**Background**

We build feed and indexing modules for a large maker of packaging machines, who renegotiates our prices every year. Each module needs an AC servo motor with a built-in incremental encoder, to run on the drives already in the customer's cabinets. We need 20,000 motors a year.

**Goals**

- Give 750 W at 3,000 r/min from a 200 V three-phase drive: 2.39 N m continuously at 4.4 A, and 7.1 N m for 3 s at 13.9 A. Reach 4,500 r/min briefly.
- Send 2,000 pulses a turn on two channels, and one index, over three RS-422 pairs from a 5 V supply. At power-up the same pairs must tell the drive where the rotor's poles stand.
- Carry 392 N across the shaft, 5 mm from its tip, together with 147 N along it, either way. Basic rating life of the bearings: 15,000 h at rated speed.
- Let a damaged power lead be changed without disturbing the encoder. A 50 N pull on either lead must not reach the connections inside.

**Constraints**

- Mounting: flange 80 mm square; four M6 bolts on a 90 mm circle, fitted from the motor's side; pilot 70 h7, 3 mm high.
- Shaft: 16 h6, 40 mm from the mounting face, with a 5 x 5 mm key.
- Body at most 160 mm behind the mounting face. Leads and their plugs apart, no part more than 60 mm from the shaft's axis. Mass at most 4 kg.
- Both leads leave the same side, and end in a four-contact power plug and an eight-contact encoder plug.
- IP55, except at the shaft opening.
- Continuous duty at 0 to 40 °C; storage down to -20 °C.
- The axes are horizontal, so nothing has to be held without power.

# The design

### What the shaft and the drive ask for

The rated torque is 750 W / 314 rad/s = 2.39 N m; the peak is about three times that. The side load acts 35 mm in front of the mounting face. With bearing centres 8.7 and 106 mm behind that face, the front bearing carries 392 x 141 / 97.3 = 568 N and the rear one 176 N.

### Torque inside an 80 mm square

The mounting bolts need a hollow along each corner, which leaves room for a stator of 75 mm. I give it a 35.3 mm bore and a 64 mm stack of 128 laminations. Rated torque then asks for a shear in the air gap of 2.39 / (2π x 0.0173² x 0.064) = 20 kPa.

Ferrite magnets would be cheaper, but have about a third of neodymium's flux. The stack would grow to some 190 mm, and the whole body may be only 160. So the rotor carries neodymium arcs 3 mm thick, with an air gap of 0.6 mm.

Eight poles face twelve teeth, with one coil on each tooth. A winding spread over several teeth would have end turns that cross their neighbours and take length. Each coil has 36 turns of 0.9 mm wire. At 0.62 ohm a phase, the copper loses 3 x 4.4² x 0.62 = 36 W cold, and nearer 50 W hot. Epoxy potting leads this heat to the stack.

Eight poles and twelve teeth cog 24 times a turn, once every 15 degrees. Two rows of magnets, turned 7.5 degrees against each other, cancel the main part. Both rows use the same sintered core: its keyway lies 3.75 degrees beside a pole, and the second core is turned about.

At 4,500 r/min a 7.3 g magnet pulls outward with 0.0073 x 0.0153 x 471² = 25 N. A glass-fibre wrap holds it besides the glue.

### A frame with thin corners

A one-piece die-cast housing would save joints. But a draft of 1.5 degrees over the 81 mm frame takes 2.1 mm, and the wall behind each corner hollow is only 1.5 mm. An extrusion needs no draft, so the frame is 6063-T6, sawn and bored. Brackets, encoder cover and an 8 mm frame ring are die-cast in A380; at 20,000 a year their dies pay. Bearing seats and the joint faces at the frame and its ring are turned.

The stack measures 75.00 to 75.09 mm in an H7 bore. The largest is 0.09 mm tight at 20 °C and 0.12 mm at -20 °C, a mean hoop stress of 70,000 x 0.12 / 75 = 112 MPa. The thin corners see more: how much has to be worked out against 6063-T6's yield of at least 170 MPa, and the stacks' size band narrowed if they pass it. Small stacks come loose in a hot frame, so heat-curing epoxy fills the gap at 120 °C. A tab on the laminations runs in a groove of the frame and takes the peak torque: 7.1 / 0.038 = 187 N.

### Which bearing holds the rotor

Once the motor is 90 K warmer, its housing has grown 11e-6 x 97 x 90 = 0.1 mm more than the shaft between the bearings. If the front bearing located the rotor, the disc would shift by that much. That is half the encoder's working gap. So the rear bearing, a 6202 next to the encoder, locates it. Its outer ring is bonded against a shoulder. The front 6204 slides under a 90 N wave washer.

A push of 147 N adds to the washer's 90 N. The rear bearing's equivalent load is 0.56 x 176 + 1.65 x 237 = 490 N, and its life (7,800 / 490)³ x 10⁶ / (60 x 3,000), about 22,000 h. A pull of 147 N leaves 57 N for the bond, about 0.05 MPa round the 35 mm ring. The front bearing reaches about 62,000 h.

The 6202 is 35 mm across and passes the 35.3 mm stator bore. The finished rotor can therefore go in from the front, after both bearing seats have been aligned. A 6203, at 40 mm, would not pass.

The C45 shaft is weakest at the grinding relief behind its 16 mm end: 392 x 32 / 366 mm³ = 34 MPa in bending, before the notch's effect. With 10 MPa of shear from the peak torque and a notch factor of 3, it is 3 x √(34² + 3 x 10²) = 115 MPa; C45 bears about 250 MPa in reversed bending.

### Two thousand lines beside a hot motor

A glass disc with 2,000 lines at a radius of 19 mm has a pitch of 0.06 mm. The LED's light spreads by 1.5 degrees, which blurs an edge by 0.005 mm over the 0.2 mm gap to the sensor. A picked shim sets that gap.

Three further tracks show the pole positions. A multiplexer and line drivers on the board, which are not modelled, send them over the three pairs for 0.5 s after power-up, then the pulses and the index. The hub's pin leaves 1 degree of play each way and the disc's flat about 2. The encoder base therefore turns 4 degrees each way, and is set on live signals.

### Leads that can be pulled and changed

The power lead enters under a moulded hood beside the encoder cover. Its three phases end in a keyed plug, which goes through a window into a socket on the ring-shaped board that links the coils. The earth core has a clip on a tab. A flanged sleeve crimped to the jacket stands between ribs in the hood. Two screws free the hood, and the cover stays shut. The encoder lead has a crimped hexagon in a clamp on the cover.

Nitrile rubber seals both leads and the cover, and sponge seals the hood. The hood and the cover seat on solid stops, so screw torque doesn't set the squeeze: a fifth for the cover's gasket, a fifth to a third for the sponge. The tab's groove passes outside the spigots, so the frame's joint faces get flange sealant.

### Bought parts

Bearings, LED, connectors, the output key and screws are bought to standard or catalogue sizes. Magnets, code disc, sensor and the 60 mm key under the rotor cores are bought to our specification.

### Order of assembly

1. Wind, connect, test and pot the stator; set it into the hot frame and cure it.
2. Fit the frame ring and both brackets. The spigots have 0.06 mm of play, so an arbor holds the bearing seats in line while four M4 tie screws are tightened.
3. Guide the rotor in from the front, against the magnets' side pull. Add wave washer and retainer.
4. Fit the power lead and hood, then encoder base, shim, hub with disc, and board.
5. Hold the rotor with direct current, turn the base until the first pole track switches, and screw it down. Close the cover.

### Check against the brief

- **Rated and peak torque:** to be tested. I estimate 2.48 N m at 4.4 A and 7.25 N m at 13.9 A, before iron loss and friction. That margin is thin: at rated speed the two may take 0.09 N m, or 28 W. They have to be calculated, and the stack lengthened if they take more.
- **4,500 r/min:** to be tested. At no load the voltage allows it: 2.48 / 4.4 x 471 / √3 = 153 V between lines.
- **Encoder signals:** 2,000 lines, index and pole tracks are provided; multiplexer and line drivers must still be laid out on the board; the switching at power-up and the signal quality are to be tested.
- **Shaft loads and bearing life:** met, about 22,000 h at the worse bearing; the encoder's signal under a pull is open.
- **Power lead changed alone:** met.
- **50 N pull:** to be tested, chiefly the crimps.
- **Flange, pilot, shaft and key:** met: 80 mm square, 90 mm bolt circle, 70 h7 x 3, 16 h6 x 40, 5 x 5.
- **Length:** met, 145 mm. **Distance from the axis:** met, 54 mm at the flange's corners and about 52 mm at the hood.
- **Mass:** met, 3.4 kg.
- **Leads and plugs:** met; both leave the top.
- **IP55:** to be tested.
- **Continuous duty at 40 °C:** to be tested.
- **Storage at -20 °C:** to be tested on the largest stacks, because of the thin corners.
- **20,000 a year:** not shown; the processes suit it, but station times are still to be planned.
- **Customer's drives:** open; we must ask whether they accept eight poles and this power-up sequence, and guard the winding by current.

Some weak spots remain. A pull above 90 N overcomes the wave washer and opens the disc's gap by the bearing's play, which costs signal contrast. The brief asks for 147 N, so this stays open until the signal at the wider gap is worked out. The shaft opening has only a narrow gap of 0.5 mm. There is no brake, because nothing has to be held without power. There is no temperature sensor, so the drive must protect the winding by its current. The frame ring adds a joint to seal.

design.py (build123d, millimetres) builds the pieces and their assembly, and ends with product, the parts list, where each made piece names the folder of its shop programs. Its other words: bodies: what moves as one, the first standing still; joins: how the copies of a body hold; joints: a tree, each at 0 in the pose drawn; flexible: thin and springy; cables: drawn only; order: each copy with the way it comes from, and how far; show: about six seconds of the product at work; stands: false if it is held, hung or bolted down; mounted: what a wall, door or bench holds; in_place: wound, tied or threaded where it sits; carries: the load of its use; yearly: how many are made in a year; spec: the ratings, loads, sizes and flows of such a product; drives: what moves each axis; tools: tool points with their payload; tolerances: datums, sizes and fits that matter, by piece. Part 1 of 2:

FILE: design.py
"""AC servo motor, 750 W, 200 V, 3000 r/min, 80 mm flange, with an incremental optical encoder.

Round pieces are built about z. Stations along the motor (names that end in _Z) count from the
mounting face toward the shaft's tip; y points to the face that carries the leads.
"""
import math

from build123d import *


# ---- Outside
SIDE = 80
LENGTH = 145
FLAT = 51  # width of each side between the corner reliefs
RELIEF_R = 7
EDGE_R = 2.5
FLANGE_T = 8
FLANGE_R = 6
FLANGE_BLEND = 1
MOUNT_PCD = 90  # IEC 72 style flange: four M6 bolts
MOUNT_D = 7
PILOT_D = 70  # h7
PILOT_H = 3
PILOT_WALL = 1.5
BOSS_D = 51
BOSS_H = 2.5
BOSS_STEP = (41, 0.3)
GROOVE_Z = -1
SHAFT_HOLE_D = 21
RING_Z = -15  # front bracket to frame ring
FRAME_Z = -23  # frame ring to frame
REAR_Z = -104  # frame to rear bracket
RING_L = RING_Z - FRAME_Z
FRAME_L = FRAME_Z - REAR_Z
REAR_T = 7
COVER_Z = REAR_Z - REAR_T
COVER_L = LENGTH + COVER_Z
LABEL = (20, 34, 0.1)
LABEL_Z = -55

# ---- Castings and mouldings
STOCK = 0.5  # on faces that are machined
DRAFT = 1.5
CORE_DRAFT = 3
COVER_DRAFT = 1.5
MOULD_DRAFT = 1

# ---- Screws: one tie screw and one cover screw stand beside each corner relief
SCREW_AT = (21, 36)
POCKET_R = 4.5
TIE_SEAT = 2.8  # rear bracket under the tie screws' heads
TIE_L = 100
TIE_THREAD = 9.5
RECESS_DEPTH = 11
PITCH = {2: 0.4, 3: 0.5, 4: 0.7}
CLEARANCE = {2: 2.4, 3: 3.4, 4: 4.5}

# ---- Frame and brackets inside
BORE_D = 75  # H7
FRONT_BORE_D = 74  # ahead of the stack, which stops on the step between the two bores
SPIGOT_PLAY = 0.06
SPIGOT_D = FRONT_BORE_D - SPIGOT_PLAY
SPIGOT_BORE = 71.4
SPIGOT_L = 2.5  # how far the front bracket reaches into the frame
REAR_SPIGOT_D = BORE_D - SPIGOT_PLAY
REAR_SPIGOT_BORE = 73  # keeps 2 of air to the phase ring's copper
REAR_SPIGOT_L = 2
LEAD_IN = 0.5
SMALL_LEAD_IN = 0.3
NOTCH_W = 10.6  # the phase plug goes in through this window
NOTCH_L = 5.5
NOTCH_R = 3
NOTCH_BACK = 1.2  # the window's share in the rear bracket
EARTH_NOTCH = (7, 4.7)  # width and depth of its branch for the earth clip
# The rear bearing locates the rotor, next to the encoder: its outer ring is bonded against a shoulder, which takes a push on the shaft.
# The front outer ring slides under a wave washer, which presses the same way, and takes up the housing's growth.
FRONT_BEARING = (20, 47, 14, 28.6)  # 6204: bore, outside, width, inner ring's outside
REAR_BEARING = (15, 35, 11, 21.4)  # 6202
SEAT_PLAY = 0.02  # H7
FRONT_SEAT_BAND = 0.025  # H7, counted from the bearing's size
WAVE_WASHER = (46.6, 39.2, 0.6, 2.2)  # outside, inside, sheet, working height; 3.94 free, 90 N
RETAINER_T = 2
RETAINER_Z = GROOVE_Z - RETAINER_T
RETAINER_SEAT_D = PILOT_D - 2 * PILOT_WALL
RETAINER_D = RETAINER_SEAT_D - 0.1
RETAINER_BORE = FRONT_BEARING[1] + 0.3
RETAINER_PCD = 59
RETAINER_THREAD = 9
WASHER_SEAT_Z = BOSS_H - RETAINER_T
FRONT_BEARING_Z = WASHER_SEAT_Z - WAVE_WASHER[3]
FRONT_SEAT_D = FRONT_BEARING[1] + SEAT_PLAY
FRONT_WEB_Z = -7
FRONT_HOUSING_D = 55
RIB_W = 6.5
REAR_BEARING_Z = -100.5
REAR_SEAT_D = REAR_BEARING[1] + SEAT_PLAY
REAR_HOUSING_D = 42
REAR_HOUSING_H = 4
REAR_WEB = (-5.5, -9.5)
REAR_HOLE_D = 22.5
REAR_FLOOR = REAR_BEARING_Z - REAR_BEARING[2] - REAR_Z
REAR_RELIEF = (30, 1.7)  # the shoulder touches the outer ring only
COVER_SPIGOT_D = 68
COVER_BORE = COVER_SPIGOT_D + 0.4
COVER_GASKET = (74, 1)  # outside, sheet
GASKET_BED = (76, 0.8)  # outside, depth: the cover seats on metal and squeezes the gasket by a fifth
COVER_WALL = 3
COVER_ROUND = 1.5
BASE_SEAT = -12  # the encoder's seat on the rear bracket
BASE_PILOT_D = 28
BASE_PILOT_H = 1.5
BASE_PCD = 59
EARTH_R = 25.7  # the earth screw stands under the window
LUG_T = 0.8
LUG_EYE = (5.7, 3.2)
LUG_BLADE = (4.8, 4.5, 10.3, 1.5)  # DIN 46244 tab: width, root and tip from the eye, offset
EARTH_CLIP = (5.6, 2.3, 10.6)  # width, thickness, length
EARTH_WASHER = (6.2, 3.1, 0.8)  # DIN 127 B

# ---- Stator: 12 teeth, 36 turns each, four coils in series a phase, in star: 0.62 ohm a phase.
# Hot, it gives 2.48 N m at 4.4 A and 7.25 N m at 13.9 A. Mouth, liners and coils leave 3 for the winder's 2.85 needle
TEETH = 12
LAMINATIONS = 128  # the die's count is set so that the stack is within 0.25 of its length
LAMINATION_T = 0.5
STACK_L = LAMINATIONS * LAMINATION_T
STACK_Z = -26
STACK_END_Z = STACK_Z - STACK_L
STACK_D = BORE_D + 0.09  # its largest size; shrunk in with heat-curing epoxy, which keeps the smaller stacks tight in a hot frame
STACK_BAND = 0.09
STACK_TAB = (3, 1)  # width, height: it runs in a groove of the frame, clocks the teeth and takes their torque
TAB_GROOVE = (3.1, 1.3)
TAB_ANGLE = 255
STATOR_BORE = 35.3
TOOTH_W = 5
TIP_Y = 19  # the slot runs from here to YOKE_Y, measured along a tooth
YOKE_Y = 33.3
SLOT_MOUTH = 3.2
SLOT_R = 0.3
PEG_PCD = 68.6
PEG_HOLE_D = 1.8
PEG_D = 1.5
PEG_L = 1.5
PEG_ANGLE = 30
LINER_T = 0.2
LINER_R = 0.3
LINER_LIP = 0.9
OVERHANG = 0.8  # liners and straight wires stand so far out of the stack
INSULATOR_D = 70.8
INSULATOR_H = 8.7
GATE_FLAT = INSULATOR_D / 2 - 0.5  # on the rim: it keeps the gate's stub clear of the front spigot
CHEEK = (6.3, 1, 5.5)  # at each tooth's tip: width, thickness, height
WIRE_D = 0.9
ENAMEL_D = 0.95  # the wire is drawn over its enamel
WIRE_PITCH = 0.96
# first and last row of each layer, counted from the yoke; each layer lies in the grooves of the one below
LEFT_ROWS = [(0, 13), (10, 0), (0, 7), (3, 1)]
RIGHT_ROWS = [(0, 13), (9, 0), (0, 7), (3, 0)]
RISE = (0, 0.2, 0.4, 0.4)  # each layer's half turns stand so much higher
CROSSOVERS = {27: 1, 48: 0.8, 50: 1.5, 52: 0.8, 64: 1.5, 66: 0.7, 68: 1.4, 70: 1.7}  # and these, which cross others, by their number
TAIL_Y = 33.6  # both ends of a coil are bent out into grooves of the insulator's rim, which pinch them
TAIL_BEND_R = 2
TAIL_GROOVE_Z = 1
POTTING_OUT = 0.5  # the resin stands so far beyond the front insulator
PHASE_RING = (73, 44.6, 1.6)
TAIL_OUT = 0.6
TAIL_HOLE_D = 1.3
LEAD_TEETH = {"U": 0, "V": 11, "W": 10}
PHASE_PITCH = 3
PHASE_PINS = {"U": (-PHASE_PITCH, 28.2), "V": (0, 24.6), "W": (PHASE_PITCH, 28.2)}
PHASE_PIN_D = 0.9
LEAD_HOLE_D = 1.1
PHASE_SOCKET = (12.6, 9, 4.7)
PHASE_SOCKET_Y = 23.5
PHASE_PLUG = (9.8, 12.7, 3.2)
PHASE_PLUG_AT = (0, 25.5, 0.9)
PHASE_KEY = (1.6, 0.3)  # a rib on the plug's back

# ---- Rotor: 8 poles in two rows
SHAFT_D = 16  # h6
SHAFT_L = 40
KEY = (5, 5, 30)  # DIN 6885 section for a 16 shaft; supplied with the motor
KEY_BACK = 2.5  # it ends so far short of the tip, so that a hub is guided before it meets the key
KEY_TIGHT = 0.03  # P9
KEYWAY_W = KEY[0] - KEY_TIGHT
KEYWAY_DEPTH = 3
KEYWAY_L = KEY[2] + KEY_BACK
KEY_ANGLE = 30
CENTRE_HOLE = (2.5, 5.3, 5.5)  # DIN 332 A 2.5: pilot, mouth, depth
COLLAR_D = 24.5
CORE_BORE = 19
NECK_D = 18.6
JOURNAL_OUT = 2  # the rear journal passes its bearing and centres the shim
STUB_D = 7
STUB_L = 7.5
STUB_THREAD = 8
UNDERCUT = (1.5, 0.25)  # grinding relief at each shoulder
BEARING_TIGHT = 0.006  # the middle of k5, for bearings of motor clearance CM
CORE_TIGHT = 0.02  # the middle of n5, in an H7 bore, with retaining compound
CORE_D = 27.6
CORE_L = STACK_L / 2
POLES = 8
SKEW = 7.5  # each core's keyway lies half of this beside a north pole, and the second core is turned about
CORE_KEY = (3, 3, 60)
CORE_KEY_Z = -64  # its middle: it leads each core onto the press seat
CORE_KEYWAY_DEPTH = 1.8  # in the shaft
CORE_KEYWAY = (3.05, 10.9, 0.4)  # in the core: width, floor from the axis, and corner radius
CORE_RIB = (1.6, 0.8)
MAGNET_T = 3
GLUE = 0.02
WRAP_T = 0.23

# ---- Encoder
SHIM = (15, 21, 0.5)  # DIN 988, picked in steps of 0.05 to set the disc's gap
HUB_Z = REAR_BEARING_Z - REAR_BEARING[2] - SHIM[2]
HUB_NOSE_D = 19
HUB_COLLAR_D = 24.5
HUB_COLLAR_T = 1.5
COLLAR_GAP = 0.8  # a pull that breaks the rear bearing's bond lands here, 0.4 before the disc meets the LED's tower
HUB_D = 20
HUB_SOCKET = (15.1, 2.5)
HUB_BORE_L = 9.5
HUB_SCREW_SEAT = 12.5
HUB_COUNTERBORE_D = 6.5
HUB_PIN = (2, 6)  # in line with the keyways: it clocks the hub to the magnets, and the hub's screw clamps it there
HUB_PIN_R = 5.5
HUB_PIN_IN = 3
HUB_PIN_SEAT_D = HUB_PIN[0] - 0.02  # pressed into the shaft
HUB_PIN_HOLE_D = HUB_PIN[0] + 0.2  # clear of the pin, so that the stub alone centres the hub
DISC = (46, 12, 1)
DISC_FLAT = 4.4  # in its bore, on the index
DISC_FLOAT = 0.15  # on its pilot, so that a camera can centre the tracks to 0.005 while the glue cures
DISC_GAP = 0.2  # to the slit plate
BASE_Z = REAR_Z + BASE_SEAT
BASE_D = 66
BASE_T = 2
BASE_BORE = BASE_PILOT_D + 0.1
BASE_FLAT = 25.5  # base and board leave the top free for the lead, and the board leaves the base's screws free
BASE_TRIM = 4  # degrees each way in its slots: more than the play of tab, key, pin and flat together
BASE_WASHER = (7, 3.2, 0.5)
GUARD = (24, 1.3, 0.5)  # a wall round the disc keeps the wires off it: inside radius, thickness, gap to the board
POST_PCD = 54
POST_D = 5.4
POST_H = 15.5
POST_PILOT = (1.8, 6.5)
BOARD_PEG = (2, 3.4)  # two pegs beside the sensor locate the board: peg, its post
BOARD_PEG_R = 25.7
TRACK_R = 19
TOWER_W = 8.6
TOWER_H = 10.4
SLIT = (6, 0.7)  # bonded to the sensor by its maker; the two may lie 0.25 and 1 degree off the tracks
LED_CAN = (4.7, 4.5)
LED_FLANGE = (5.4, 0.6)
LED_SEAT = 4.4
LED_LEG = (0.45, 2.54, 7)  # wire, spacing, reach
BOARD_Z = BASE_Z - POST_H
BOARD_D = 60
BOARD_T = 1.6
BOARD_HOLE_D = 2.4
PEG_PLAY = 0.05
LED_PADS = (2.5, -28, 0.8)
SENSOR = (8, 7, 2)
HUB_L = HUB_Z - (BOARD_Z + SENSOR[2] + SLIT[1] + DISC_GAP + DISC[2])
SOCKET = (13.3, 4.1, 4.3)
SOCKET_Y = 16
SOCKET_PITCH = 1.25  # JST GH
LOOP_R = 3

# ---- Power hood: x along the shaft from its screws, z up from its gasket
HOOD_Z = REAR_Z - REAR_T / 2
HOOD_X = (-3.4, 18)
HOOD_W = 21.5
HOOD_H = 10.4
HOOD_EAVE = 7.8
HOOD_TOP_W = 12
HOOD_RIDGE = 4
HOOD_BACK_H = 7
HOOD_WALL = 1.5
HOOD_SCREW_Y = 8
HOOD_SEAT = 5
HOOD_GASKET_T = 1.5
HOOD_GAP = 1  # the hood stands on two feet and squeezes its gasket by a third
HOOD_FOOT_R = 2.1
HOOD_POCKET_R = 2.5
HOOD_THREAD = 4.8
POWER_D = 7
POWER_H = 4.7
CORE_WIRE_D = 1.9
CORE_BEND_R = 5.7
CORE_SPREAD = 1.35  # of the four cores in the jacket
POWER_BUSH = (3.2, 11, 6.4)  # length, width and bore when free
STRAIN_RING = (7.6, 6.3, 3.2)  # outside, bore and length, as crimped a tenth into the jacket
STRAIN_FLANGE = (16, 8.2, 1)  # it stands between two pairs of ribs under the roof, against pull, push and twist
STRAIN_X = 11.85
HOOD_RIB = (1.1, 1.3, 8.2)  # thickness, slot between two, gap for the ring
POWER_HOLE_D = 7.4

# ---- Encoder lead clamp
CLAMP_Z = -118
CLAMP_W = 12.4
CLAMP_D = 25
CLAMP_H = 9.5
CLAMP_ROUND = 1
CLAMP_SCREW_Y = 9.4
CLAMP_SEAT = 6
CLAMP_POCKET_R = 2.6
SIGNAL_D = 6
SIGNAL_HOLE_D = 6.6
BUSH_RECESS = (9.6, 4)
SIGNAL_BUSH = (9.2, 5.7, 4.6)  # outside, bore and length when free
SIGNAL_RING = (8, 5.4, 3)  # across flats, bore and length, as crimped a tenth into the jacket

# ---- Plugs
PLUG_T = 11
PLUG_W = 19
PLUG_NECK = (13, 6)
PLUG_LATCH = (8.5, 17.5, 7.6)  # from, to, width
PLUG_L = 32
PLUG_EAR = (36.5, 4.8)
PLUG_NOSE = (41, 5.4, 11.5)
PLUG_TIP = 42.7
POWER_PLUG = (15, 27, 7.5)
POWER_PLUG_PITCH = 6.35
POWER_PLUG_SILO = (5.6, 12)

UP = (Align.CENTER, Align.CENTER, Align.MIN)
DOWN = (Align.CENTER, Align.CENTER, Align.MAX)


def lean(height, angle):
    return abs(height) * math.tan(math.radians(angle))


def polar(radius, angle):
    return radius * math.cos(math.radians(angle)), radius * math.sin(math.radians(angle))


def turned(point, angle):
    c, s = polar(1, angle)
    return point[0] * c - point[1] * s, point[0] * s + point[1] * c


TIE_SCREWS = [turned(SCREW_AT, 90 * k) for k in range(4)]
COVER_SCREWS = [(-x, y) for x, y in TIE_SCREWS]
MOUNT_HOLES = [polar(MOUNT_PCD / 2, 45 + 90 * k) for k in range(4)]
RETAINER_SCREWS = [polar(RETAINER_PCD / 2, 90 + 120 * k) for k in range(3)]
BASE_SCREWS = [polar(BASE_PCD / 2, a) for a in (0, 180)]
EARTH_SCREW = (0, EARTH_R)
POSTS = [polar(POST_PCD / 2, 45 + 90 * k) for k in range(4)]
BOARD_PEGS = [polar(BOARD_PEG_R, a) for a in (240, 300)]
PEGS = [polar(PEG_PCD / 2, PEG_ANGLE + 120 * k) for k in range(3)]


# ---------------------------------------------------------------- sketches


def polygon(points, plane=Plane.XZ):
    """A closed outline, by default a half section (radius, z); a third number rounds that corner."""
    with BuildSketch() as sketch:
        Polygon(*[p[:2] for p in points], align=None)
        for x, y, radius in (p for p in points if len(p) == 3):
            fillet(sketch.vertices().sort_by_distance((x, y, 0))[0], radius)
    face = sketch.face()
    return plane * (face if face.normal_at().Z > 0 else -face)


def body_outline(pockets=False):
    """The motor's section, with or without four open pockets for screw heads."""
    with BuildSketch() as sketch:
        Rectangle(SIDE, SIDE)
        with GridLocations(FLAT + SIDE / 2, FLAT + SIDE / 2, 2, 2):
            RectangleRounded(SIDE / 2, SIDE / 2, RELIEF_R, mode=Mode.SUBTRACT)
        corners = [turned((s * FLAT / 2, SIDE / 2), 90 * k) for k in range(4) for s in (1, -1)]
        if pockets:
            x, y = SCREW_AT[0] - POCKET_R, SCREW_AT[1] - POCKET_R
            with PolarLocations(0, 4):
                with Locations((x + SIDE / 4, y + SIDE / 4)):
                    RectangleRounded(SIDE / 2, SIDE / 2, POCKET_R, mode=Mode.SUBTRACT)
            corners = [turned(p, 90 * k) for k in range(4) for p in ((-FLAT / 2, SIDE / 2), (x, SIDE / 2), (FLAT / 2, y))]
        fillet([sketch.vertices().sort_by_distance((*p, 0))[0] for p in corners], EDGE_R)
    return sketch.face()


def drafted(outline, start, end, angle):
    """The outline drawn from z = start to z = end; its walls lean in by the angle, or out if that is negative."""
    way, prisms = math.copysign(1, end - start), []
    for face in outline.faces():
        with BuildPart() as prism:
            extrude(Pos(0, 0, start) * face, amount=abs(end - start), dir=(0, 0, way))
            draft([f for f in prism.faces() if abs(f.normal_at().Z) < 0.01], Plane((0, 0, start), z_dir=(0, 0, way)), angle)
        prisms.append(prism.solid())
    return prisms


def tube(outside, inside, length):
    with BuildPart() as part:
        Cylinder(outside / 2, length, align=UP)
        Cylinder(inside / 2, length, align=UP, mode=Mode.SUBTRACT)
    return part.part


def tapped_hole(d, depth):
    """A blind tapped hole that runs down from z = 0, with the drill's run-out and point."""
    core, end = (d - PITCH[d]) / 2, depth + 2 * PITCH[d]
    with BuildPart() as hole:
        revolve(polygon([(0, 0), (d / 2, 0), (d / 2, -depth), (core, -depth), (core, -end), (0, -end - lean(core, 20))]), Axis.Z)
    return hole.part


# ---------------------------------------------------------------- housing


def front_casting():
    """The front bracket as it leaves the die, which parts at the flange's face."""
    spigot_end, seat_end, floor = FRAME_Z - SPIGOT_L - STOCK, RING_Z - STOCK, RETAINER_Z + STOCK
    seat_r, pilot_in, rim_r = FRONT_SEAT_D / 2 - STOCK, RETAINER_SEAT_D / 2 - STOCK, SPIGOT_BORE / 2 - STOCK / 2
    with BuildPart() as casting:
        with BuildSketch(mode=Mode.PRIVATE) as flange:
            RectangleRounded(SIDE, SIDE, FLANGE_R)
        add(drafted(flange.sketch, STOCK, -FLANGE_T, DRAFT))
        fillet(casting.faces().sort_by(Axis.Z)[0].edges(), FLANGE_BLEND)
        add(drafted(body_outline(), STOCK, RING_Z - STOCK, DRAFT))
        # pilot and spigot
        revolve(polygon([(0, PILOT_H + STOCK), (PILOT_D / 2 + STOCK, PILOT_H + STOCK), (PILOT_D / 2 + STOCK + 0.2, STOCK), (0, STOCK)]), Axis.Z)
        revolve(polygon([(0, RING_Z), (FRONT_BORE_D / 2 + STOCK + 0.2, RING_Z), (FRONT_BORE_D / 2 + STOCK - 0.1, spigot_end), (0, spigot_end)]), Axis.Z)
        # recess inside the pilot, for the retainer
        revolve(polygon([(0, floor), (pilot_in - 0.2, floor, 0.8), (pilot_in + 0.2, PILOT_H + 1), (0, PILOT_H + 1)]), Axis.Z, mode=Mode.SUBTRACT)
        # room for the end windings, and the cored bearing seat
        revolve(polygon([(0, spigot_end), (rim_r, spigot_end), (rim_r - 0.85, FRONT_WEB_Z, 1.5), (FRONT_HOUSING_D / 2 + 0.4, FRONT_WEB_Z, 1.5),
                         (FRONT_HOUSING_D / 2 - 0.1, seat_end), (seat_r + 0.25, seat_end), (seat_r - 0.3, floor), (0, floor)]), Axis.Z, mode=Mode.SUBTRACT)
        # three ribs carry the retainer's screws
        with BuildSketch(mode=Mode.PRIVATE) as ribs:
            with PolarLocations(RETAINER_PCD / 2 + 1.2, 3, 90):
                Rectangle(11.5, RIB_W + 1)
        add(drafted(ribs.sketch, FRONT_WEB_Z + 1, seat_end, CORE_DRAFT))
        # cored leads for the holes, and a pocket in each lobe that takes no screw
        for places, d, top, depth in ((MOUNT_HOLES, MOUNT_D - STOCK, -FLANGE_T, FLANGE_T + STOCK), (TIE_SCREWS, 3.2, RING_Z - STOCK, 10),
                                      (COVER_SCREWS, CLEARANCE[4], RING_Z - STOCK, 12)):
            with Locations(*[(x, y, top) for x, y in places]):
                Cone(d / 2, d / 2 - lean(depth, DRAFT), depth, align=UP, mode=Mode.SUBTRACT)
    return casting.part


def make_front_bracket():
    spigot_end, seat_r, recess_r = FRAME_Z - SPIGOT_L, FRONT_SEAT_D / 2, RETAINER_SEAT_D / 2
    c, small = LEAD_IN, SMALL_LEAD_IN
    with BuildPart() as bracket:
        add(front_casting())
        # joint face and spigot
        revolve(polygon([(SIDE, RING_Z), (SPIGOT_D / 2, RING_Z), (SPIGOT_D / 2, spigot_end + c), (SPIGOT_D / 2 - c, spigot_end),
                         (SPIGOT_BORE / 2, spigot_end), (SPIGOT_BORE / 2, RING_Z), (0, RING_Z), (0, spigot_end - 1), (SIDE, spigot_end - 1)]), Axis.Z, mode=Mode.SUBTRACT)
        # mounting face, pilot, recess and bearing seat, turned in one clamping on the finished spigot
        revolve(polygon([(SIDE, 0), (PILOT_D / 2, 0), (PILOT_D / 2, PILOT_H - small), (PILOT_D / 2 - small, PILOT_H), (recess_r + small, PILOT_H),
                         (recess_r, PILOT_H - small), (recess_r, RETAINER_Z), (seat_r + c, RETAINER_Z), (seat_r, RETAINER_Z - c), (seat_r, RING_Z),
                         (0, RING_Z), (0, PILOT_H + 1), (SIDE, PILOT_H + 1)]), Axis.Z, mode=Mode.SUBTRACT)
        with Locations(*MOUNT_HOLES):
            Cylinder(MOUNT_D / 2, FLANGE_T, align=DOWN, mode=Mode.SUBTRACT)
        with Locations(*[(x, y, RETAINER_Z) for x, y in RETAINER_SCREWS]):
            add(tapped_hole(3, RETAINER_THREAD), mode=Mode.SUBTRACT)
        with Locations(*[Location((x, y, RING_Z), (180, 0, 0)) for x, y in TIE_SCREWS]):
            add(tapped_hole(4, TIE_THREAD), mode=Mode.SUBTRACT)
    return bracket.part


def frame_section(bore):
    """The frame's extrusion."""
    with BuildSketch() as sketch:
        add(body_outline())
        Circle(bore / 2, mode=Mode.SUBTRACT)
        with Locations(*TIE_SCREWS, *COVER_SCREWS):
            Circle(CLEARANCE[4] / 2, mode=Mode.SUBTRACT)
        with PolarLocations(BORE_D / 2 + TAB_GROOVE[1], 1, TAB_ANGLE):  # groove for the stack's tab
            RectangleRounded(BORE_D / 2, TAB_GROOVE[0], 0.4, align=(Align.MAX, Align.CENTER), mode=Mode.SUBTRACT)
    return sketch.face()


def ring_casting():
    """The frame ring as it leaves the die, which parts at the end that meets the frame."""
    start, end = -RING_L - STOCK, STOCK
    with BuildPart() as casting:
        add(drafted(body_outline(), start, end, DRAFT))
        with Locations((0, 0, start)):
            Cone(FRONT_BORE_D / 2 - STOCK - lean(end - start, DRAFT), FRONT_BORE_D / 2 - STOCK, end - start, align=UP, mode=Mode.SUBTRACT)
            with Locations(*TIE_SCREWS, *COVER_SCREWS):
                Cone(CLEARANCE[4] / 2, CLEARANCE[4] / 2 + lean(end - start, DRAFT), end - start, align=UP, mode=Mode.SUBTRACT)
    return casting.part


def make_frame_ring():
    r, c = FRONT_BORE_D / 2, LEAD_IN
    with BuildPart() as ring:
        add(ring_casting())
        Box(SIDE, SIDE, RING_L, align=DOWN, mode=Mode.INTERSECT)
        revolve(polygon([(0, 0), (r + c, 0), (r, -c), (r, c - RING_L), (r + c, -RING_L), (0, -RING_L)]), Axis.Z, mode=Mode.SUBTRACT)
    return ring.part


def make_frame():
    front, r, c, shoulder = FRONT_BORE_D / 2, BORE_D / 2, LEAD_IN, STACK_Z - FRAME_Z
    with BuildPart() as frame:
        extrude(frame_section(FRONT_BORE_D - 2 * STOCK), amount=-FRAME_L)
        revolve(polygon([(0, 0), (front + c, 0), (front, -c), (front, shoulder), (r, shoulder), (r, c - FRAME_L), (r + c, -FRAME_L), (0, -FRAME_L)]),
                Axis.Z, mode=Mode.SUBTRACT)
        with BuildSketch(Plane.XZ):  # window for the phase plug
            with Locations((0, -FRAME_L)):
                RectangleRounded(NOTCH_W, 2 * NOTCH_L, NOTCH_R)
        extrude(amount=-SIDE / 2, mode=Mode.SUBTRACT)
    return frame.part


def rear_window():
    """The room that the rear bracket leaves for the phase plug and, deeper, for the earth clip"""
    wide, (narrow, deep), top = NOTCH_W / 2, (EARTH_NOTCH[0] / 2, EARTH_NOTCH[1]), REAR_SPIGOT_L + STOCK
    half = [(wide + lean(top + NOTCH_BACK, CORE_DRAFT), top), (wide, -NOTCH_BACK, 0.3), (narrow + lean(deep - NOTCH_BACK, CORE_DRAFT), -NOTCH_BACK, 0.5), (narrow, -deep, 0.8)]
    with BuildPart() as window:
        extrude(polygon(half + [(-p[0], *p[1:]) for p in reversed(half)], Plane.XZ.offset(-SIDE / 2 - 2)), amount=12)
    return window.part


def rear_casting():
    """The rear bracket as it leaves the die, which parts at the joint face, z = 0."""
    spigot_end, housing_end = REAR_SPIGOT_L + STOCK, REAR_HOUSING_H + STOCK
    seat, pilot_end = BASE_SEAT - STOCK, BASE_SEAT - BASE_PILOT_H - STOCK
    rim_r, housing_r = SPIGOT_BORE / 2 - STOCK, REAR_HOUSING_D / 2
    seat_r, hole_r = REAR_SEAT_D / 2 - STOCK, REAR_HOLE_D / 2 - STOCK
    floor, relief_r = REAR_FLOOR + STOCK, REAR_RELIEF[0] / 2 - STOCK
    with BuildPart() as casting:
        add(drafted(body_outline(), STOCK, -TIE_SEAT, DRAFT))
        add(drafted(body_outline(pockets=True), STOCK, -REAR_T, DRAFT))
        # spigots for frame and cover, bearing housing and the encoder's pilot
        revolve(polygon([(0, spigot_end), (BORE_D / 2 + STOCK, spigot_end), (BORE_D / 2 + STOCK + 0.2, STOCK), (0, STOCK)]), Axis.Z)
        revolve(polygon([(0, -REAR_T), (COVER_SPIGOT_D / 2, -REAR_T), (COVER_SPIGOT_D / 2 - 0.15, REAR_WEB[1], 0.8), (housing_r + 0.3, REAR_WEB[1], 1),
                         (housing_r, seat), (BASE_PILOT_D / 2 + STOCK + 0.1, seat), (BASE_PILOT_D / 2 + STOCK, pilot_end), (0, pilot_end)]), Axis.Z)
        revolve(polygon([(0, spigot_end), (rim_r, spigot_end), (rim_r - 0.4, REAR_WEB[0] + 3, 1.5), (rim_r - 3.4, REAR_WEB[0], 1.5), (0, REAR_WEB[0])]),
                Axis.Z, mode=Mode.SUBTRACT)
        revolve(polygon([(0, housing_end), (housing_r, housing_end), (housing_r + 0.6, REAR_WEB[0]), (0, REAR_WEB[0])]), Axis.Z)
        fillet([e for e in casting.edges().filter_by(GeomType.CIRCLE) if abs(e.radius - housing_r - 0.6) < 0.01], 1.2)
        revolve(polygon([(0, housing_end), (seat_r + 0.2, housing_end), (seat_r - 0.35, floor, 0.8), (relief_r + 0.1, floor),
                         (relief_r - 0.1, floor - REAR_RELIEF[1], 0.8), (hole_r + 0.1, floor - REAR_RELIEF[1]), (hole_r - 0.3, pilot_end), (0, pilot_end)]), Axis.Z, mode=Mode.SUBTRACT)
        # bed for the cover's gasket
        bed_r, bed_z = GASKET_BED[0] / 2, GASKET_BED[1] - REAR_T
        revolve(polygon([(COVER_SPIGOT_D / 2, -REAR_T), (COVER_SPIGOT_D / 2 + 0.1, bed_z), (bed_r - 0.1, bed_z), (bed_r, -REAR_T)]), Axis.Z, mode=Mode.SUBTRACT)
        # bosses for the encoder's base and the earth screw
        with BuildSketch(mode=Mode.PRIVATE) as bosses:
            for radius, angle in ((BASE_PCD / 2, 0), (BASE_PCD / 2, 180), (EARTH_R, 90)):
                with Locations(polar((radius + housing_r - 2) / 2, angle)):
                    SlotCenterToCenter(radius - housing_r + 2, RIB_W, rotation=angle)
        add(drafted(bosses.sketch, REAR_WEB[1], seat, CORE_DRAFT))
        # pads behind the hood's screws
        with Locations(*[(s * HOOD_SCREW_Y, rim_r - 0.4, REAR_WEB[0] - STOCK) for s in (1, -1)]):
            Cone(2.9, 2.5, -REAR_WEB[0], align=UP)
        add(rear_window(), mode=Mode.SUBTRACT)
    return casting.part


def make_rear_bracket():
    c, seat_r, pilot_r, pilot_end = LEAD_IN, REAR_SEAT_D / 2, BASE_PILOT_D / 2, BASE_SEAT - BASE_PILOT_H
    between, small, relief_r, relief_z = BASE_PCD / 2, SMALL_LEAD_IN, REAR_RELIEF[0] / 2, REAR_FLOOR - REAR_RELIEF[1]
    with BuildPart() as bracket:
        add(rear_casting())
        # joint face, spigot and bearing seat, turned in one clamping
        revolve(polygon([(SIDE, 0), (REAR_SPIGOT_D / 2, 0), (REAR_SPIGOT_D / 2, REAR_SPIGOT_L - small), (REAR_SPIGOT_D / 2 - small, REAR_SPIGOT_L),
                         (REAR_SPIGOT_BORE / 2, REAR_SPIGOT_L), (REAR_SPIGOT_BORE / 2, 0), (between, 0),
                         (between, REAR_HOUSING_H), (seat_r + c, REAR_HOUSING_H), (seat_r, REAR_HOUSING_H - c), (seat_r, REAR_FLOOR),
                         (relief_r, REAR_FLOOR), (relief_r, relief_z), (REAR_HOLE_D / 2, relief_z), (REAR_HOLE_D / 2, pilot_end - 1), (0, pilot_end - 1),
                         (0, REAR_HOUSING_H + 1), (SIDE, REAR_HOUSING_H + 1)]), Axis.Z, mode=Mode.SUBTRACT)
        # the encoder's seat and pilot
        revolve(polygon([(SIDE, BASE_SEAT), (pilot_r, BASE_SEAT), (pilot_r, pilot_end + 0.3), (pilot_r - 0.3, pilot_end), (0, pilot_end),
                         (0, pilot_end - 1), (SIDE, pilot_end - 1)]), Axis.Z, mode=Mode.SUBTRACT)
        with Locations(*TIE_SCREWS):
            Cylinder(CLEARANCE[4] / 2, TIE_SEAT, align=DOWN, mode=Mode.SUBTRACT)
        with Locations(*COVER_SCREWS, *BASE_SCREWS, EARTH_SCREW):  # M3, tapped through
            Cylinder(3 / 2, -BASE_SEAT, align=DOWN, mode=Mode.SUBTRACT)
        with Locations(*[Location((s * HOOD_SCREW_Y, SIDE / 2, HOOD_Z - REAR_Z), (-90, 0, 0)) for s in (1, -1)]):
            add(tapped_hole(2, HOOD_THREAD), mode=Mode.SUBTRACT)
    return bracket.part


def cover_casting():
    """The encoder cover as it leaves the die: mouth on z = 0, back toward +z."""
    seat = COVER_L - RECESS_DEPTH
    with BuildPart() as casting:
        add(drafted(body_outline(pockets=True), 0, COVER_L, COVER_DRAFT))
        fillet(casting.faces().sort_by(Axis.Z)[-1].edges(), COVER_ROUND)
        add(drafted(body_outline(), 0, seat, COVER_DRAFT))
        Cone(COVER_BORE / 2, COVER_BORE / 2 - lean(COVER_L - COVER_WALL, COVER_DRAFT), COVER_L - COVER_WALL, align=UP, mode=Mode.SUBTRACT)
        fillet(casting.faces().filter_by(Plane.XY).sort_by(Axis.Z)[-2].edges(), 1)
        with Locations(*TIE_SCREWS):  # the cover is turned about, so its screws take these places
            Cone(CLEARANCE[3] / 2 + lean(seat, COVER_DRAFT), CLEARANCE[3] / 2, seat, align=UP, mode=Mode.SUBTRACT)
        with Locations(*COVER_SCREWS):  # the other four lobes are cored out
            Cone(2.6, 2, COVER_L - 2 * COVER_WALL, align=UP, mode=Mode.SUBTRACT)
    return casting.part


def clamp_seat():
    """The cable clamp's place on the cover's sloping top: z out of it, x toward the shaft."""
    z = COVER_Z - CLAMP_Z
    c, s = polar(1, COVER_DRAFT)
    return Plane((0, SIDE / 2 - lean(z, COVER_DRAFT), z), x_dir=(0, s, -c), z_dir=(0, c, s))


def make_encoder_cover():
    with BuildPart() as cover:
        add(cover_casting())
        with Locations(clamp_seat()):
            Cylinder(SIGNAL_HOLE_D / 2, 10, align=DOWN, mode=Mode.SUBTRACT)
            with GridLocations(0, 2 * CLAMP_SCREW_Y, 1, 2):
                add(tapped_hole(2, HOOD_THREAD), mode=Mode.SUBTRACT)
    return cover.part


def make_cover_gasket():
    return tube(COVER_GASKET[0], COVER_SPIGOT_D + 0.2, COVER_GASKET[1])


RETAINER_H = BOSS_H - RETAINER_Z
RETAINER_DEPTH = WASHER_SEAT_Z - RETAINER_Z


def retainer_casting():
    """The bearing retainer as it leaves the die: a flange that is the groove's floor, and the boss. Its seat is z = 0."""
    rim_r, boss_r, bore_r, hole_r = RETAINER_D / 2 + STOCK, BOSS_D / 2, RETAINER_BORE / 2 - STOCK, SHAFT_HOLE_D / 2 - STOCK
    step_r, step_z = BOSS_STEP[0] / 2, RETAINER_H - BOSS_STEP[1]
    with BuildPart() as casting:
        revolve(polygon([(hole_r - 0.1, RETAINER_DEPTH - STOCK), (bore_r - 0.2, RETAINER_DEPTH - STOCK, 0.8), (bore_r + 0.1, -STOCK), (rim_r + 0.1, -STOCK),
                         (rim_r - 0.1, RETAINER_T), (boss_r + 0.1, RETAINER_T, 0.8), (boss_r - 0.2, RETAINER_H, 0.5), (step_r + 0.1, RETAINER_H),
                         (step_r, step_z), (hole_r + 0.1, step_z)]), Axis.Z)
        with Locations(*[(x, y, -STOCK) for x, y in RETAINER_SCREWS]):
            Cone(CLEARANCE[3] / 2, CLEARANCE[3] / 2 + lean(RETAINER_T + STOCK, CORE_DRAFT), RETAINER_T + STOCK, align=UP, mode=Mode.SUBTRACT)
    return casting.part


def make_bearing_retainer():
    """It drops into the recess inside the pilot, and its bore holds the wave washer."""
    rim_r, bore_r, hole_r, c = RETAINER_D / 2, RETAINER_BORE / 2, SHAFT_HOLE_D / 2, SMALL_LEAD_IN
    with BuildPart() as retainer:
        add(retainer_casting())
        revolve(polygon([(rim_r, RETAINER_H), (rim_r, c), (rim_r - c, 0), (bore_r + c, 0), (bore_r, c), (bore_r, RETAINER_DEPTH), (hole_r, RETAINER_DEPTH),
                         (hole_r, RETAINER_H), (0, RETAINER_H), (0, -1), (SIDE, -1), (SIDE, RETAINER_H)]), Axis.Z, mode=Mode.SUBTRACT)
    return retainer.part


def make_rating_label():
    with BuildPart() as label:
        with BuildSketch():
            RectangleRounded(*LABEL[:2], 1)
        extrude(amount=LABEL[2])
    return label.part


# ---------------------------------------------------------------- stator

HALF_SLOT = 180 / TEETH


def slot_point(x, y, side=1):
    """A point given beside a tooth that stands along +y, seen with the neighbouring slot along +y."""
    across, along = turned((x, y), HALF_SLOT)
    return -side * across, along


def slot_outline():
    """One slot about +y with its mouth, which runs on into the bore."""
    tip_x = TIP_Y * math.tan(math.radians(HALF_SLOT)) - SLOT_MOUTH / 2 / math.cos(math.radians(HALF_SLOT))
    half = [(SLOT_MOUTH / 2, STATOR_BORE / 2 - 1), slot_point(tip_x, TIP_Y), (*slot_point(TOOTH_W / 2, TIP_Y), SLOT_R), (*slot_point(TOOTH_W / 2, YOKE_Y), SLOT_R)]
    return [*half, (0, YOKE_Y / math.cos(math.radians(HALF_SLOT))), *[(-p[0], *p[1:]) for p in reversed(half)]]


def make_stator_lamination():
    slot = polygon(slot_outline(), Plane.XY)
    with BuildPart() as lamination:
        with BuildSketch():
            Circle(STACK_D / 2)
            with PolarLocations(STACK_D / 2, 1, TAB_ANGLE):
                RectangleRounded(2 * STACK_TAB[1], STACK_TAB[0], 0.5)
            Circle(STATOR_BORE / 2, mode=Mode.SUBTRACT)
            with PolarLocations(0, TEETH, HALF_SLOT):
                add(slot, mode=Mode.SUBTRACT)
            with Locations(*PEGS):
                Circle(PEG_HOLE_D / 2, mode=Mode.SUBTRACT)
        extrude(amount=LAMINATION_T)
    return lamination.part


def liner_line(inset):
    """Corners of the slot liner, from lip to lip, so far inside the slot's wall."""
    x, near, far = TOOTH_W / 2 + inset, TIP_Y + inset, YOKE_Y - inset
    half = [slot_point(TOOTH_W / 2 + LINER_LIP, near), slot_point(x, near), slot_point(x, far)]
    return [*half, (0, far / math.cos(math.radians(HALF_SLOT))), *[(-a, b) for a, b in reversed(half)]]


def make_slot_liner():
    outer, inner = liner_line(0), liner_line(LINER_T)
    bent = lambda line, radius: [line[0], *[(*p, radius) for p in line[1:-1]], line[-1]]
    with BuildPart() as liner:
        extrude(polygon(bent(outer, LINER_R + LINER_T) + bent(inner, LINER_R)[::-1], Plane.XY), amount=STACK_L + 2 * OVERHANG)
    return liner.part


def make_end_insulator():
    """Stands on an end of the stack: a rim with grooves for the coils' ends, and over each tooth a round cap and a cheek."""
    width, thick, high = CHEEK
    rim = (INSULATOR_D / 2 + YOKE_Y) / 2
    with BuildPart() as insulator:
        extrude(flatted_disc(INSULATOR_D, GATE_FLAT, (0,)), amount=INSULATOR_H, taper=MOULD_DRAFT)
        with BuildSketch(mode=Mode.PRIVATE) as yoke:
            RegularPolygon(YOKE_Y, TEETH, major_radius=False, rotation=HALF_SLOT)
        add(drafted(yoke.sketch, 0, INSULATOR_H, -MOULD_DRAFT), mode=Mode.SUBTRACT)
        with BuildSketch(mode=Mode.PRIVATE) as grooves:
            with PolarLocations(0, TEETH):
                with Locations(*[(x, y + ENAMEL_D / 2 + 0.05) for x, y in TAILS]):
                    Rectangle(ENAMEL_D, 2 * ENAMEL_D, align=(Align.CENTER, Align.MAX))
        add(drafted(grooves.sketch, INSULATOR_H, TAIL_GROOVE_Z, MOULD_DRAFT / 2), mode=Mode.SUBTRACT)
        with BuildPart(mode=Mode.PRIVATE) as tooth:
            with BuildSketch(Plane.XZ.offset(-rim)):
                Rectangle(TOOTH_W, OVERHANG, align=(Align.CENTER, Align.MIN))
                with Locations((0, OVERHANG)):
                    Circle(TOOTH_W / 2)
                Rectangle(TOOTH_W, TOOTH_W, align=(Align.CENTER, Align.MAX), mode=Mode.SUBTRACT)
            extrude(amount=rim - TIP_Y + thick / 2)
            with BuildSketch():
                with Locations((0, TIP_Y - thick / 2)):
                    Rectangle(width, thick)
            extrude(amount=high, taper=MOULD_DRAFT)
        with PolarLocations(0, TEETH):
            add(tooth.part)
        with Locations(*[(x, y, INSULATOR_H / 2) for x, y in PEGS]):  # pegs into the stack below and the phase ring above
            Cylinder(PEG_D / 2, INSULATOR_H + 2 * PEG_L)
    return insulator.part


def wire_place(layer, row, side):
    x = TOOTH_W / 2 + LINER_T + WIRE_PITCH / 2 + layer * polar(WIRE_PITCH, 30)[0]
    return side * x, YOKE_Y - LINER_T - (row + 0.5 + layer % 2 / 2) * WIRE_PITCH


def side_rows(layers, side):
    steps = [1 if last > first else -1 for first, last in layers]
    return [(layer, row, side) for layer, (first, last) in enumerate(layers) for row in range(first, last + steps[layer], steps[layer])]


# where the wire lies beside its tooth, in the order of winding: down the left side, up the right
WINDING = [wire for turn in zip(side_rows(LEFT_ROWS, -1), side_rows(RIGHT_ROWS, 1)) for wire in turn]
WIRES = [wire_place(*wire) for wire in WINDING]
TAILS = [(WIRES[0][0], TAIL_Y), (WIRES[-1][0], TAIL_Y)]
TAIL_Z = INSULATOR_H + PHASE_RING[2] + TAIL_OUT


def coil_ends():
    """The z at which each straight wire begins, and at which the last one ends."""
    out = [OVERHANG + CROSSOVERS.get(k, RISE[layer]) for k, (layer, _, _) in enumerate(WINDING[1:])]
    return [OVERHANG, *[z if k % 2 else -STACK_L - z for k, z in enumerate(out)], OVERHANG]


def tail_bend(wire):
    """Angle and height of the two bends that take a coil's end out to its groove."""
    angle = math.degrees(math.acos(1 - (TAIL_Y - wire[1]) / (2 * TAIL_BEND_R)))
    return angle, polar(2 * TAIL_BEND_R, angle)[1]


def make_coil():
    """Round the tooth along +y; the stack's rear face is z = 0, and both ends rise through the phase ring."""
    ends = coil_ends()
    with BuildPart() as coil:
        with BuildLine() as path:
            for k, wire in enumerate(WIRES):
                Line((*wire, ends[k]), (*wire, ends[k + 1]))
                if k + 1 < len(WIRES):
                    TangentArc((*wire, ends[k + 1]), (*WIRES[k + 1], ends[k + 1]), tangent=(0, 0, ends[k + 1] - ends[k]))
            for wire, tail in zip((WIRES[0], WIRES[-1]), TAILS):
                low, high = Vector(*wire, OVERHANG), Vector(*tail, OVERHANG + tail_bend(wire)[1])
                TangentArc(low, (low + high) / 2, tangent=(0, 0, 1))
                TangentArc(high, (low + high) / 2, tangent=(0, 0, -1))
                Line(high, (*tail, TAIL_Z))
        with BuildSketch(Plane((*TAILS[0], TAIL_Z))):
            Circle(ENAMEL_D / 2)
        sweep(path=path.wire(), clean=False)
    return coil.part


def make_potting():
    """Resin in the slots, over all end windings and up to the phase ring, placed as the coils are."""
    ends, room = coil_ends(), WIRE_PITCH / 2 + 0.1
    with BuildPart(mode=Mode.PRIVATE) as tooth:
        with Locations((0, 0, -STACK_L / 2)):
            Box(TOOTH_W + 2 * LINER_LIP + 0.2, TIP_Y + LINER_T + 0.1, STACK_L + 2 * CHEEK[2] + 0.2, align=(Align.CENTER, Align.MIN, Align.CENTER))
        for layer, rows in enumerate(LEFT_ROWS):
            x, y = wire_place(layer, max(rows) + 1, 1)
            with BuildSketch(Plane.XZ.offset(-y)):
                with Locations((0, -STACK_L / 2)):
                    SlotCenterToCenter(STACK_L + 2 * (OVERHANG + RISE[layer]), 2 * (x + room), rotation=90)
            extrude(amount=y - YOKE_Y)
        for k in CROSSOVERS:
            a, b = Vector(*WIRES[k], ends[k + 1]), Vector(*WIRES[k + 1], ends[k + 1])
            with BuildSketch(Plane((a + b) / 2, x_dir=b - a, z_dir=(b - a).cross(Axis.Z.direction))):
                SlotCenterToCenter(0.2, (b - a).length + 2 * room + 0.1, rotation=90)
            extrude(amount=room, both=True)
        with Locations(*TAILS):
            Box(2 * room + 0.2, 4 * room, INSULATOR_H, align=UP)
    with BuildPart() as resin:
        with BuildSketch(Plane.XY.offset(INSULATOR_H)):
            RegularPolygon(YOKE_Y - LINER_T, TEETH, major_radius=False, rotation=HALF_SLOT)
            Circle(STATOR_BORE / 2 + 0.1, mode=Mode.SUBTRACT)
        extrude(amount=-STACK_L - 2 * INSULATOR_H - POTTING_OUT)
        with PolarLocations(0, TEETH):
            add(tooth.part, mode=Mode.SUBTRACT)
    return resin.part


def make_phase_ring():
    outside, inside, thick = PHASE_RING
    with BuildPart() as ring:
        with BuildSketch():
            Circle(outside / 2)
            Circle(inside / 2, mode=Mode.SUBTRACT)
            with Locations(*[turned(tail, 360 / TEETH * k) for k in range(TEETH) for tail in TAILS]):
                Circle(TAIL_HOLE_D / 2, mode=Mode.SUBTRACT)
            with Locations(*PHASE_PINS.values()):
                Circle(LEAD_HOLE_D / 2, mode=Mode.SUBTRACT)
            with Locations(*PEGS):
                Circle(PEG_HOLE_D / 2, mode=Mode.SUBTRACT)
        extrude(amount=thick)
    return ring.part


def make_phase_plug():
    """It lies along +y from its nose, with a key along one edge of its back."""
    with BuildPart() as plug:
        Box(*PHASE_PLUG, align=(Align.CENTER, Align.MIN, Align.MIN))
        with Locations((PHASE_PLUG[0] / 2, 0, PHASE_PLUG[2])):
            Box(PHASE_KEY[0], PHASE_SOCKET_Y + PHASE_SOCKET[1] - PHASE_PLUG_AT[1], PHASE_KEY[1], align=(Align.MAX, Align.MIN, Align.MIN))
    return plug.part


def make_phase_socket():
    """It stands on the phase ring's rear face, z = 0, with its mouth toward the frame's window."""
    with BuildPart() as socket:
        with Locations((0, PHASE_SOCKET_Y)):
            Box(*PHASE_SOCKET, align=(Align.CENTER, Align.MIN, Align.MIN))
        with Locations(PHASE_PLUG_AT):
            add(make_phase_plug(), mode=Mode.SUBTRACT)
        with Locations(*PHASE_PINS.values()):
            Cylinder(PHASE_PIN_D / 2, PHASE_RING[2], align=DOWN)
    return socket.part


# ---------------------------------------------------------------- rotor

JOURNAL_END_Z = REAR_BEARING_Z - REAR_BEARING[2] - JOURNAL_OUT
SHAFT_END_Z = JOURNAL_END_Z - STUB_L
COLLAR_Z = FRONT_BEARING_Z - FRONT_BEARING[2]
HUB_PIN_DEPTH = HUB_PIN_IN + 1
# the ground seats: diameter, shoulder, free end
SHAFT_SEATS = [(SHAFT_D, PILOT_H, SHAFT_L),
               (FRONT_BEARING[0] + BEARING_TIGHT, COLLAR_Z, PILOT_H),
               (CORE_BORE + CORE_TIGHT, STACK_Z, STACK_END_Z - 1),
               (REAR_BEARING[0] + BEARING_TIGHT, REAR_BEARING_Z, JOURNAL_END_Z),
               (STUB_D - 0.01, JOURNAL_END_Z, SHAFT_END_Z)]

def make_shaft():
    width, depth = UNDERCUT
    pilot, mouth, deep = CENTRE_HOLE
    with BuildPart() as shaft:
        for d, shoulder, end in SHAFT_SEATS:
            way = math.copysign(1, end - shoulder)
            lead = LEAD_IN if d != CORE_BORE + CORE_TIGHT else (d - NECK_D) / 2
            revolve(polygon([(0, shoulder), (d / 2 - depth, shoulder), (d / 2 - depth, shoulder + way * width), (d / 2, shoulder + way * width),
                             (d / 2, end - way * lead), (d / 2 - lead, end), (0, end)]), Axis.Z)
        with Locations((0, 0, STACK_Z)):
            Cylinder(COLLAR_D / 2, COLLAR_Z - STACK_Z, align=UP)
        with Locations((0, 0, REAR_BEARING_Z)):
            Cylinder(NECK_D / 2, STACK_END_Z - 1 - REAR_BEARING_Z, align=UP)
        revolve(polygon([(0, SHAFT_L), (mouth / 2, SHAFT_L), (pilot / 2, SHAFT_L - lean((mouth - pilot) / 2, 60)), (pilot / 2, SHAFT_L - deep),
                         (0, SHAFT_L - deep - lean(pilot / 2, 20))]), Axis.Z, mode=Mode.SUBTRACT)
        with Locations(Location((0, 0, SHAFT_END_Z), (180, 0, 0))):  # for the hub's screw, with a seat for the centre
            add(tapped_hole(3, STUB_THREAD), mode=Mode.SUBTRACT)
            Cone(0, 2, lean(2, 60), align=DOWN, mode=Mode.SUBTRACT)
        with BuildSketch(Plane.XZ.offset(KEYWAY_DEPTH - SHAFT_D / 2)):  # keyway, open at the tip
            with Locations((0, SHAFT_L)):
                SlotOverall(2 * KEYWAY_L, KEYWAY_W, rotation=90)
        extrude(amount=-KEYWAY_DEPTH, mode=Mode.SUBTRACT)
        with BuildSketch(Plane.XZ.offset(CORE_KEYWAY_DEPTH - CORE_BORE / 2)):  # keyway for the cores
            with Locations((0, CORE_KEY_Z)):
                SlotOverall(CORE_KEY[2], CORE_KEY[0] - KEY_TIGHT, rotation=90)
        extrude(amount=-CORE_KEY[1], mode=Mode.SUBTRACT)
        with Locations((0, HUB_PIN_R, JOURNAL_END_Z)):  # reamed for the hub's pin
            Cylinder(HUB_PIN_SEAT_D / 2, HUB_PIN_DEPTH, align=UP, mode=Mode.SUBTRACT)
    return shaft.part


def make_key():
    with BuildPart() as key:
        with BuildSketch():
            Rectangle(KEY[2] - KEY[0] / 2, KEY[0], align=(Align.MIN, Align.CENTER))
            Circle(KEY[0] / 2)
        extrude(amount=KEY[1])
        chamfer(key.edges().filter_by(Plane.XY), 0.3)
    return key.part


def make_core_key():
    with BuildPart() as key:
        with BuildSketch():
            SlotOverall(CORE_KEY[2], CORE_KEY[0])
        extrude(amount=CORE_KEY[1])
        chamfer(key.edges().filter_by(Plane.XY), 0.2)
    return key.part


def make_hub_pin():
    with BuildPart() as pin:
        Cylinder(HUB_PIN[0] / 2, HUB_PIN[1], align=UP)
        chamfer(pin.edges().filter_by(GeomType.CIRCLE), 0.2)
    return pin.part


def core_outline():
    with BuildSketch() as sketch:
        Circle(CORE_D / 2)
        with PolarLocations(CORE_D / 2, POLES, 180 / POLES):
            RectangleRounded(2 * CORE_RIB[1], CORE_RIB[0], 0.3)
    return sketch.face()


def core_keyway():
    with BuildSketch() as sketch:
        with PolarLocations(0, 1, 90 + SKEW / 2):
            RectangleRounded(CORE_KEYWAY[1], CORE_KEYWAY[0], CORE_KEYWAY[2], align=(Align.MIN, Align.CENTER))
    return sketch.face()


def make_rotor_core():
    with BuildPart() as core:
        extrude(core_outline(), amount=CORE_L)
        Cylinder(CORE_BORE / 2, CORE_L, align=UP, mode=Mode.SUBTRACT)
        chamfer(core.edges().filter_by(GeomType.CIRCLE).filter_by(lambda e: abs(e.radius - CORE_BORE / 2) < 0.01), LEAD_IN)
        extrude(core_keyway(), amount=CORE_L, mode=Mode.SUBTRACT)
    return core.part


MAGNET_R = CORE_D / 2 + GLUE + MAGNET_T


def make_magnet():
    """An arc about the rotor's axis, along +x; its flanks lie beside the core's ribs."""
    with BuildPart() as magnet:
        with BuildSketch() as arcs:
            Circle(MAGNET_R)
            Circle(MAGNET_R - MAGNET_T, mode=Mode.SUBTRACT)
            with PolarLocations(CORE_D / 2, POLES, 180 / POLES):
                Rectangle(4 * MAGNET_T, CORE_RIB[0] + 0.2, mode=Mode.SUBTRACT)
        extrude(arcs.faces().sort_by(Axis.X)[-1], amount=CORE_L - 0.2)
    return magnet.part


def make_magnet_wrap():
    return tube(2 * (MAGNET_R + WRAP_T), 2 * MAGNET_R, STACK_L)


def ball_track(bore, outside, width, play):
    """The room that a bearing's balls sweep."""
    with BuildPart() as track:
        with Locations((0, 0, width / 2)):
            Torus((bore + outside) / 4, 0.135 * (outside - bore) + play)
    return track.part


def inner_ring(bore, outside, width, shoulder):
    with BuildPart() as ring:
        add(tube(shoulder, bore, width))
        chamfer(ring.edges().filter_by(GeomType.CIRCLE).group_by(SortBy.RADIUS)[0], 0.5)
        add(ball_track(bore, outside, width, 0.03), mode=Mode.SUBTRACT)
    return ring.part


def outer_ring(bore, outside, width, shoulder):
    """One solid with its balls, cage and seals, which lie a little below the faces"""
    seal, r = outside / 2 - 0.22 * (outside - bore) / 2, outside / 2
    with BuildPart() as ring:
        revolve(polygon([(shoulder / 2 + 0.05, 0.3), (seal, 0.3), (seal, 0), (r, 0, 0.6), (r, width, 0.6), (seal, width), (seal, width - 0.3),
                         (shoulder / 2 + 0.05, width - 0.3)]), Axis.Z)
        add(ball_track(bore, outside, width, 0))
    return ring.part


def make_front_inner_ring():
    return inner_ring(*FRONT_BEARING)


def make_front_outer_ring():
    return outer_ring(*FRONT_BEARING)


def make_rear_inner_ring():
    return inner_ring(*REAR_BEARING)


def make_rear_outer_ring():
    return outer_ring(*REAR_BEARING)


def wave_edge(radius):
    wave = (WAVE_WASHER[3] - WAVE_WASHER[2]) / 2
    return Edge.make_spline([(*polar(radius, a), wave + polar(wave, 3 * a)[0]) for a in range(0, 360, 10)], periodic=True)


def make_wave_washer():
    with BuildPart() as washer:
        extrude(Face.make_surface_from_curves(wave_edge(WAVE_WASHER[1] / 2), wave_edge(WAVE_WASHER[0] / 2)), amount=WAVE_WASHER[2], dir=(0, 0, 1))
    return washer.part


# ---------------------------------------------------------------- encoder: +z points to the motor's back

HUB_COLLAR_Z = HUB_Z - (BASE_Z - BASE_PILOT_H) + COLLAR_GAP
HUB_PILOT_D = DISC[1] - 2 * DISC_FLOAT
HUB_FLAT = DISC_FLAT - DISC_FLOAT
HUB_OUTSIDE = [(HUB_NOSE_D / 2 - 0.3, 0), (HUB_NOSE_D / 2, 0.3), (HUB_NOSE_D / 2, HUB_COLLAR_Z), (HUB_COLLAR_D / 2, HUB_COLLAR_Z),
               (HUB_COLLAR_D / 2, HUB_COLLAR_Z + HUB_COLLAR_T), (HUB_D / 2, HUB_COLLAR_Z + HUB_COLLAR_T), (HUB_D / 2, HUB_L),
               (HUB_PILOT_D / 2, HUB_L), (HUB_PILOT_D / 2, HUB_L + DISC[2] - 0.3), (HUB_PILOT_D / 2 - 0.3, HUB_L + DISC[2])]
HUB_INSIDE = [(HUB_SOCKET[0] / 2 + 0.3, 0), (HUB_SOCKET[0] / 2, 0.3), (HUB_SOCKET[0] / 2, HUB_SOCKET[1]), (STUB_D / 2 + 0.3, HUB_SOCKET[1]),
              (STUB_D / 2, HUB_SOCKET[1] + 0.3), (STUB_D / 2, HUB_BORE_L), (CLEARANCE[3] / 2, HUB_BORE_L)]


def make_encoder_hub():
    r = HUB_COUNTERBORE_D / 2
    with BuildPart() as hub:
        revolve(polygon([*HUB_OUTSIDE, (r, HUB_L + DISC[2]), (r, HUB_SCREW_SEAT), (CLEARANCE[3] / 2, HUB_SCREW_SEAT), *HUB_INSIDE[::-1]]), Axis.Z)
        with Locations((0, HUB_FLAT, HUB_L)):
            Box(HUB_D, HUB_D, DISC[2], align=(Align.CENTER, Align.MIN, Align.MIN), mode=Mode.SUBTRACT)
        with Locations((0, HUB_PIN_R)):
            Cylinder(HUB_PIN_HOLE_D / 2, HUB_L, align=UP, mode=Mode.SUBTRACT)
    return hub.part


def make_hub_shim():
    return tube(SHIM[1], SHIM[0] + 0.06, SHIM[2])


def flatted_disc(d, flat, angles=(90,)):
    with BuildSketch() as sketch:
        Circle(d / 2)
        for angle in angles:
            with PolarLocations(flat + d / 2, 1, angle):
                Rectangle(d, d, mode=Mode.SUBTRACT)
    return sketch.face()


def make_code_disc():
    with BuildPart() as disc:
        with BuildSketch():
            Circle(DISC[0] / 2)
            add(flatted_disc(DISC[1], DISC_FLAT), mode=Mode.SUBTRACT)
        extrude(amount=DISC[2])
    return disc.part
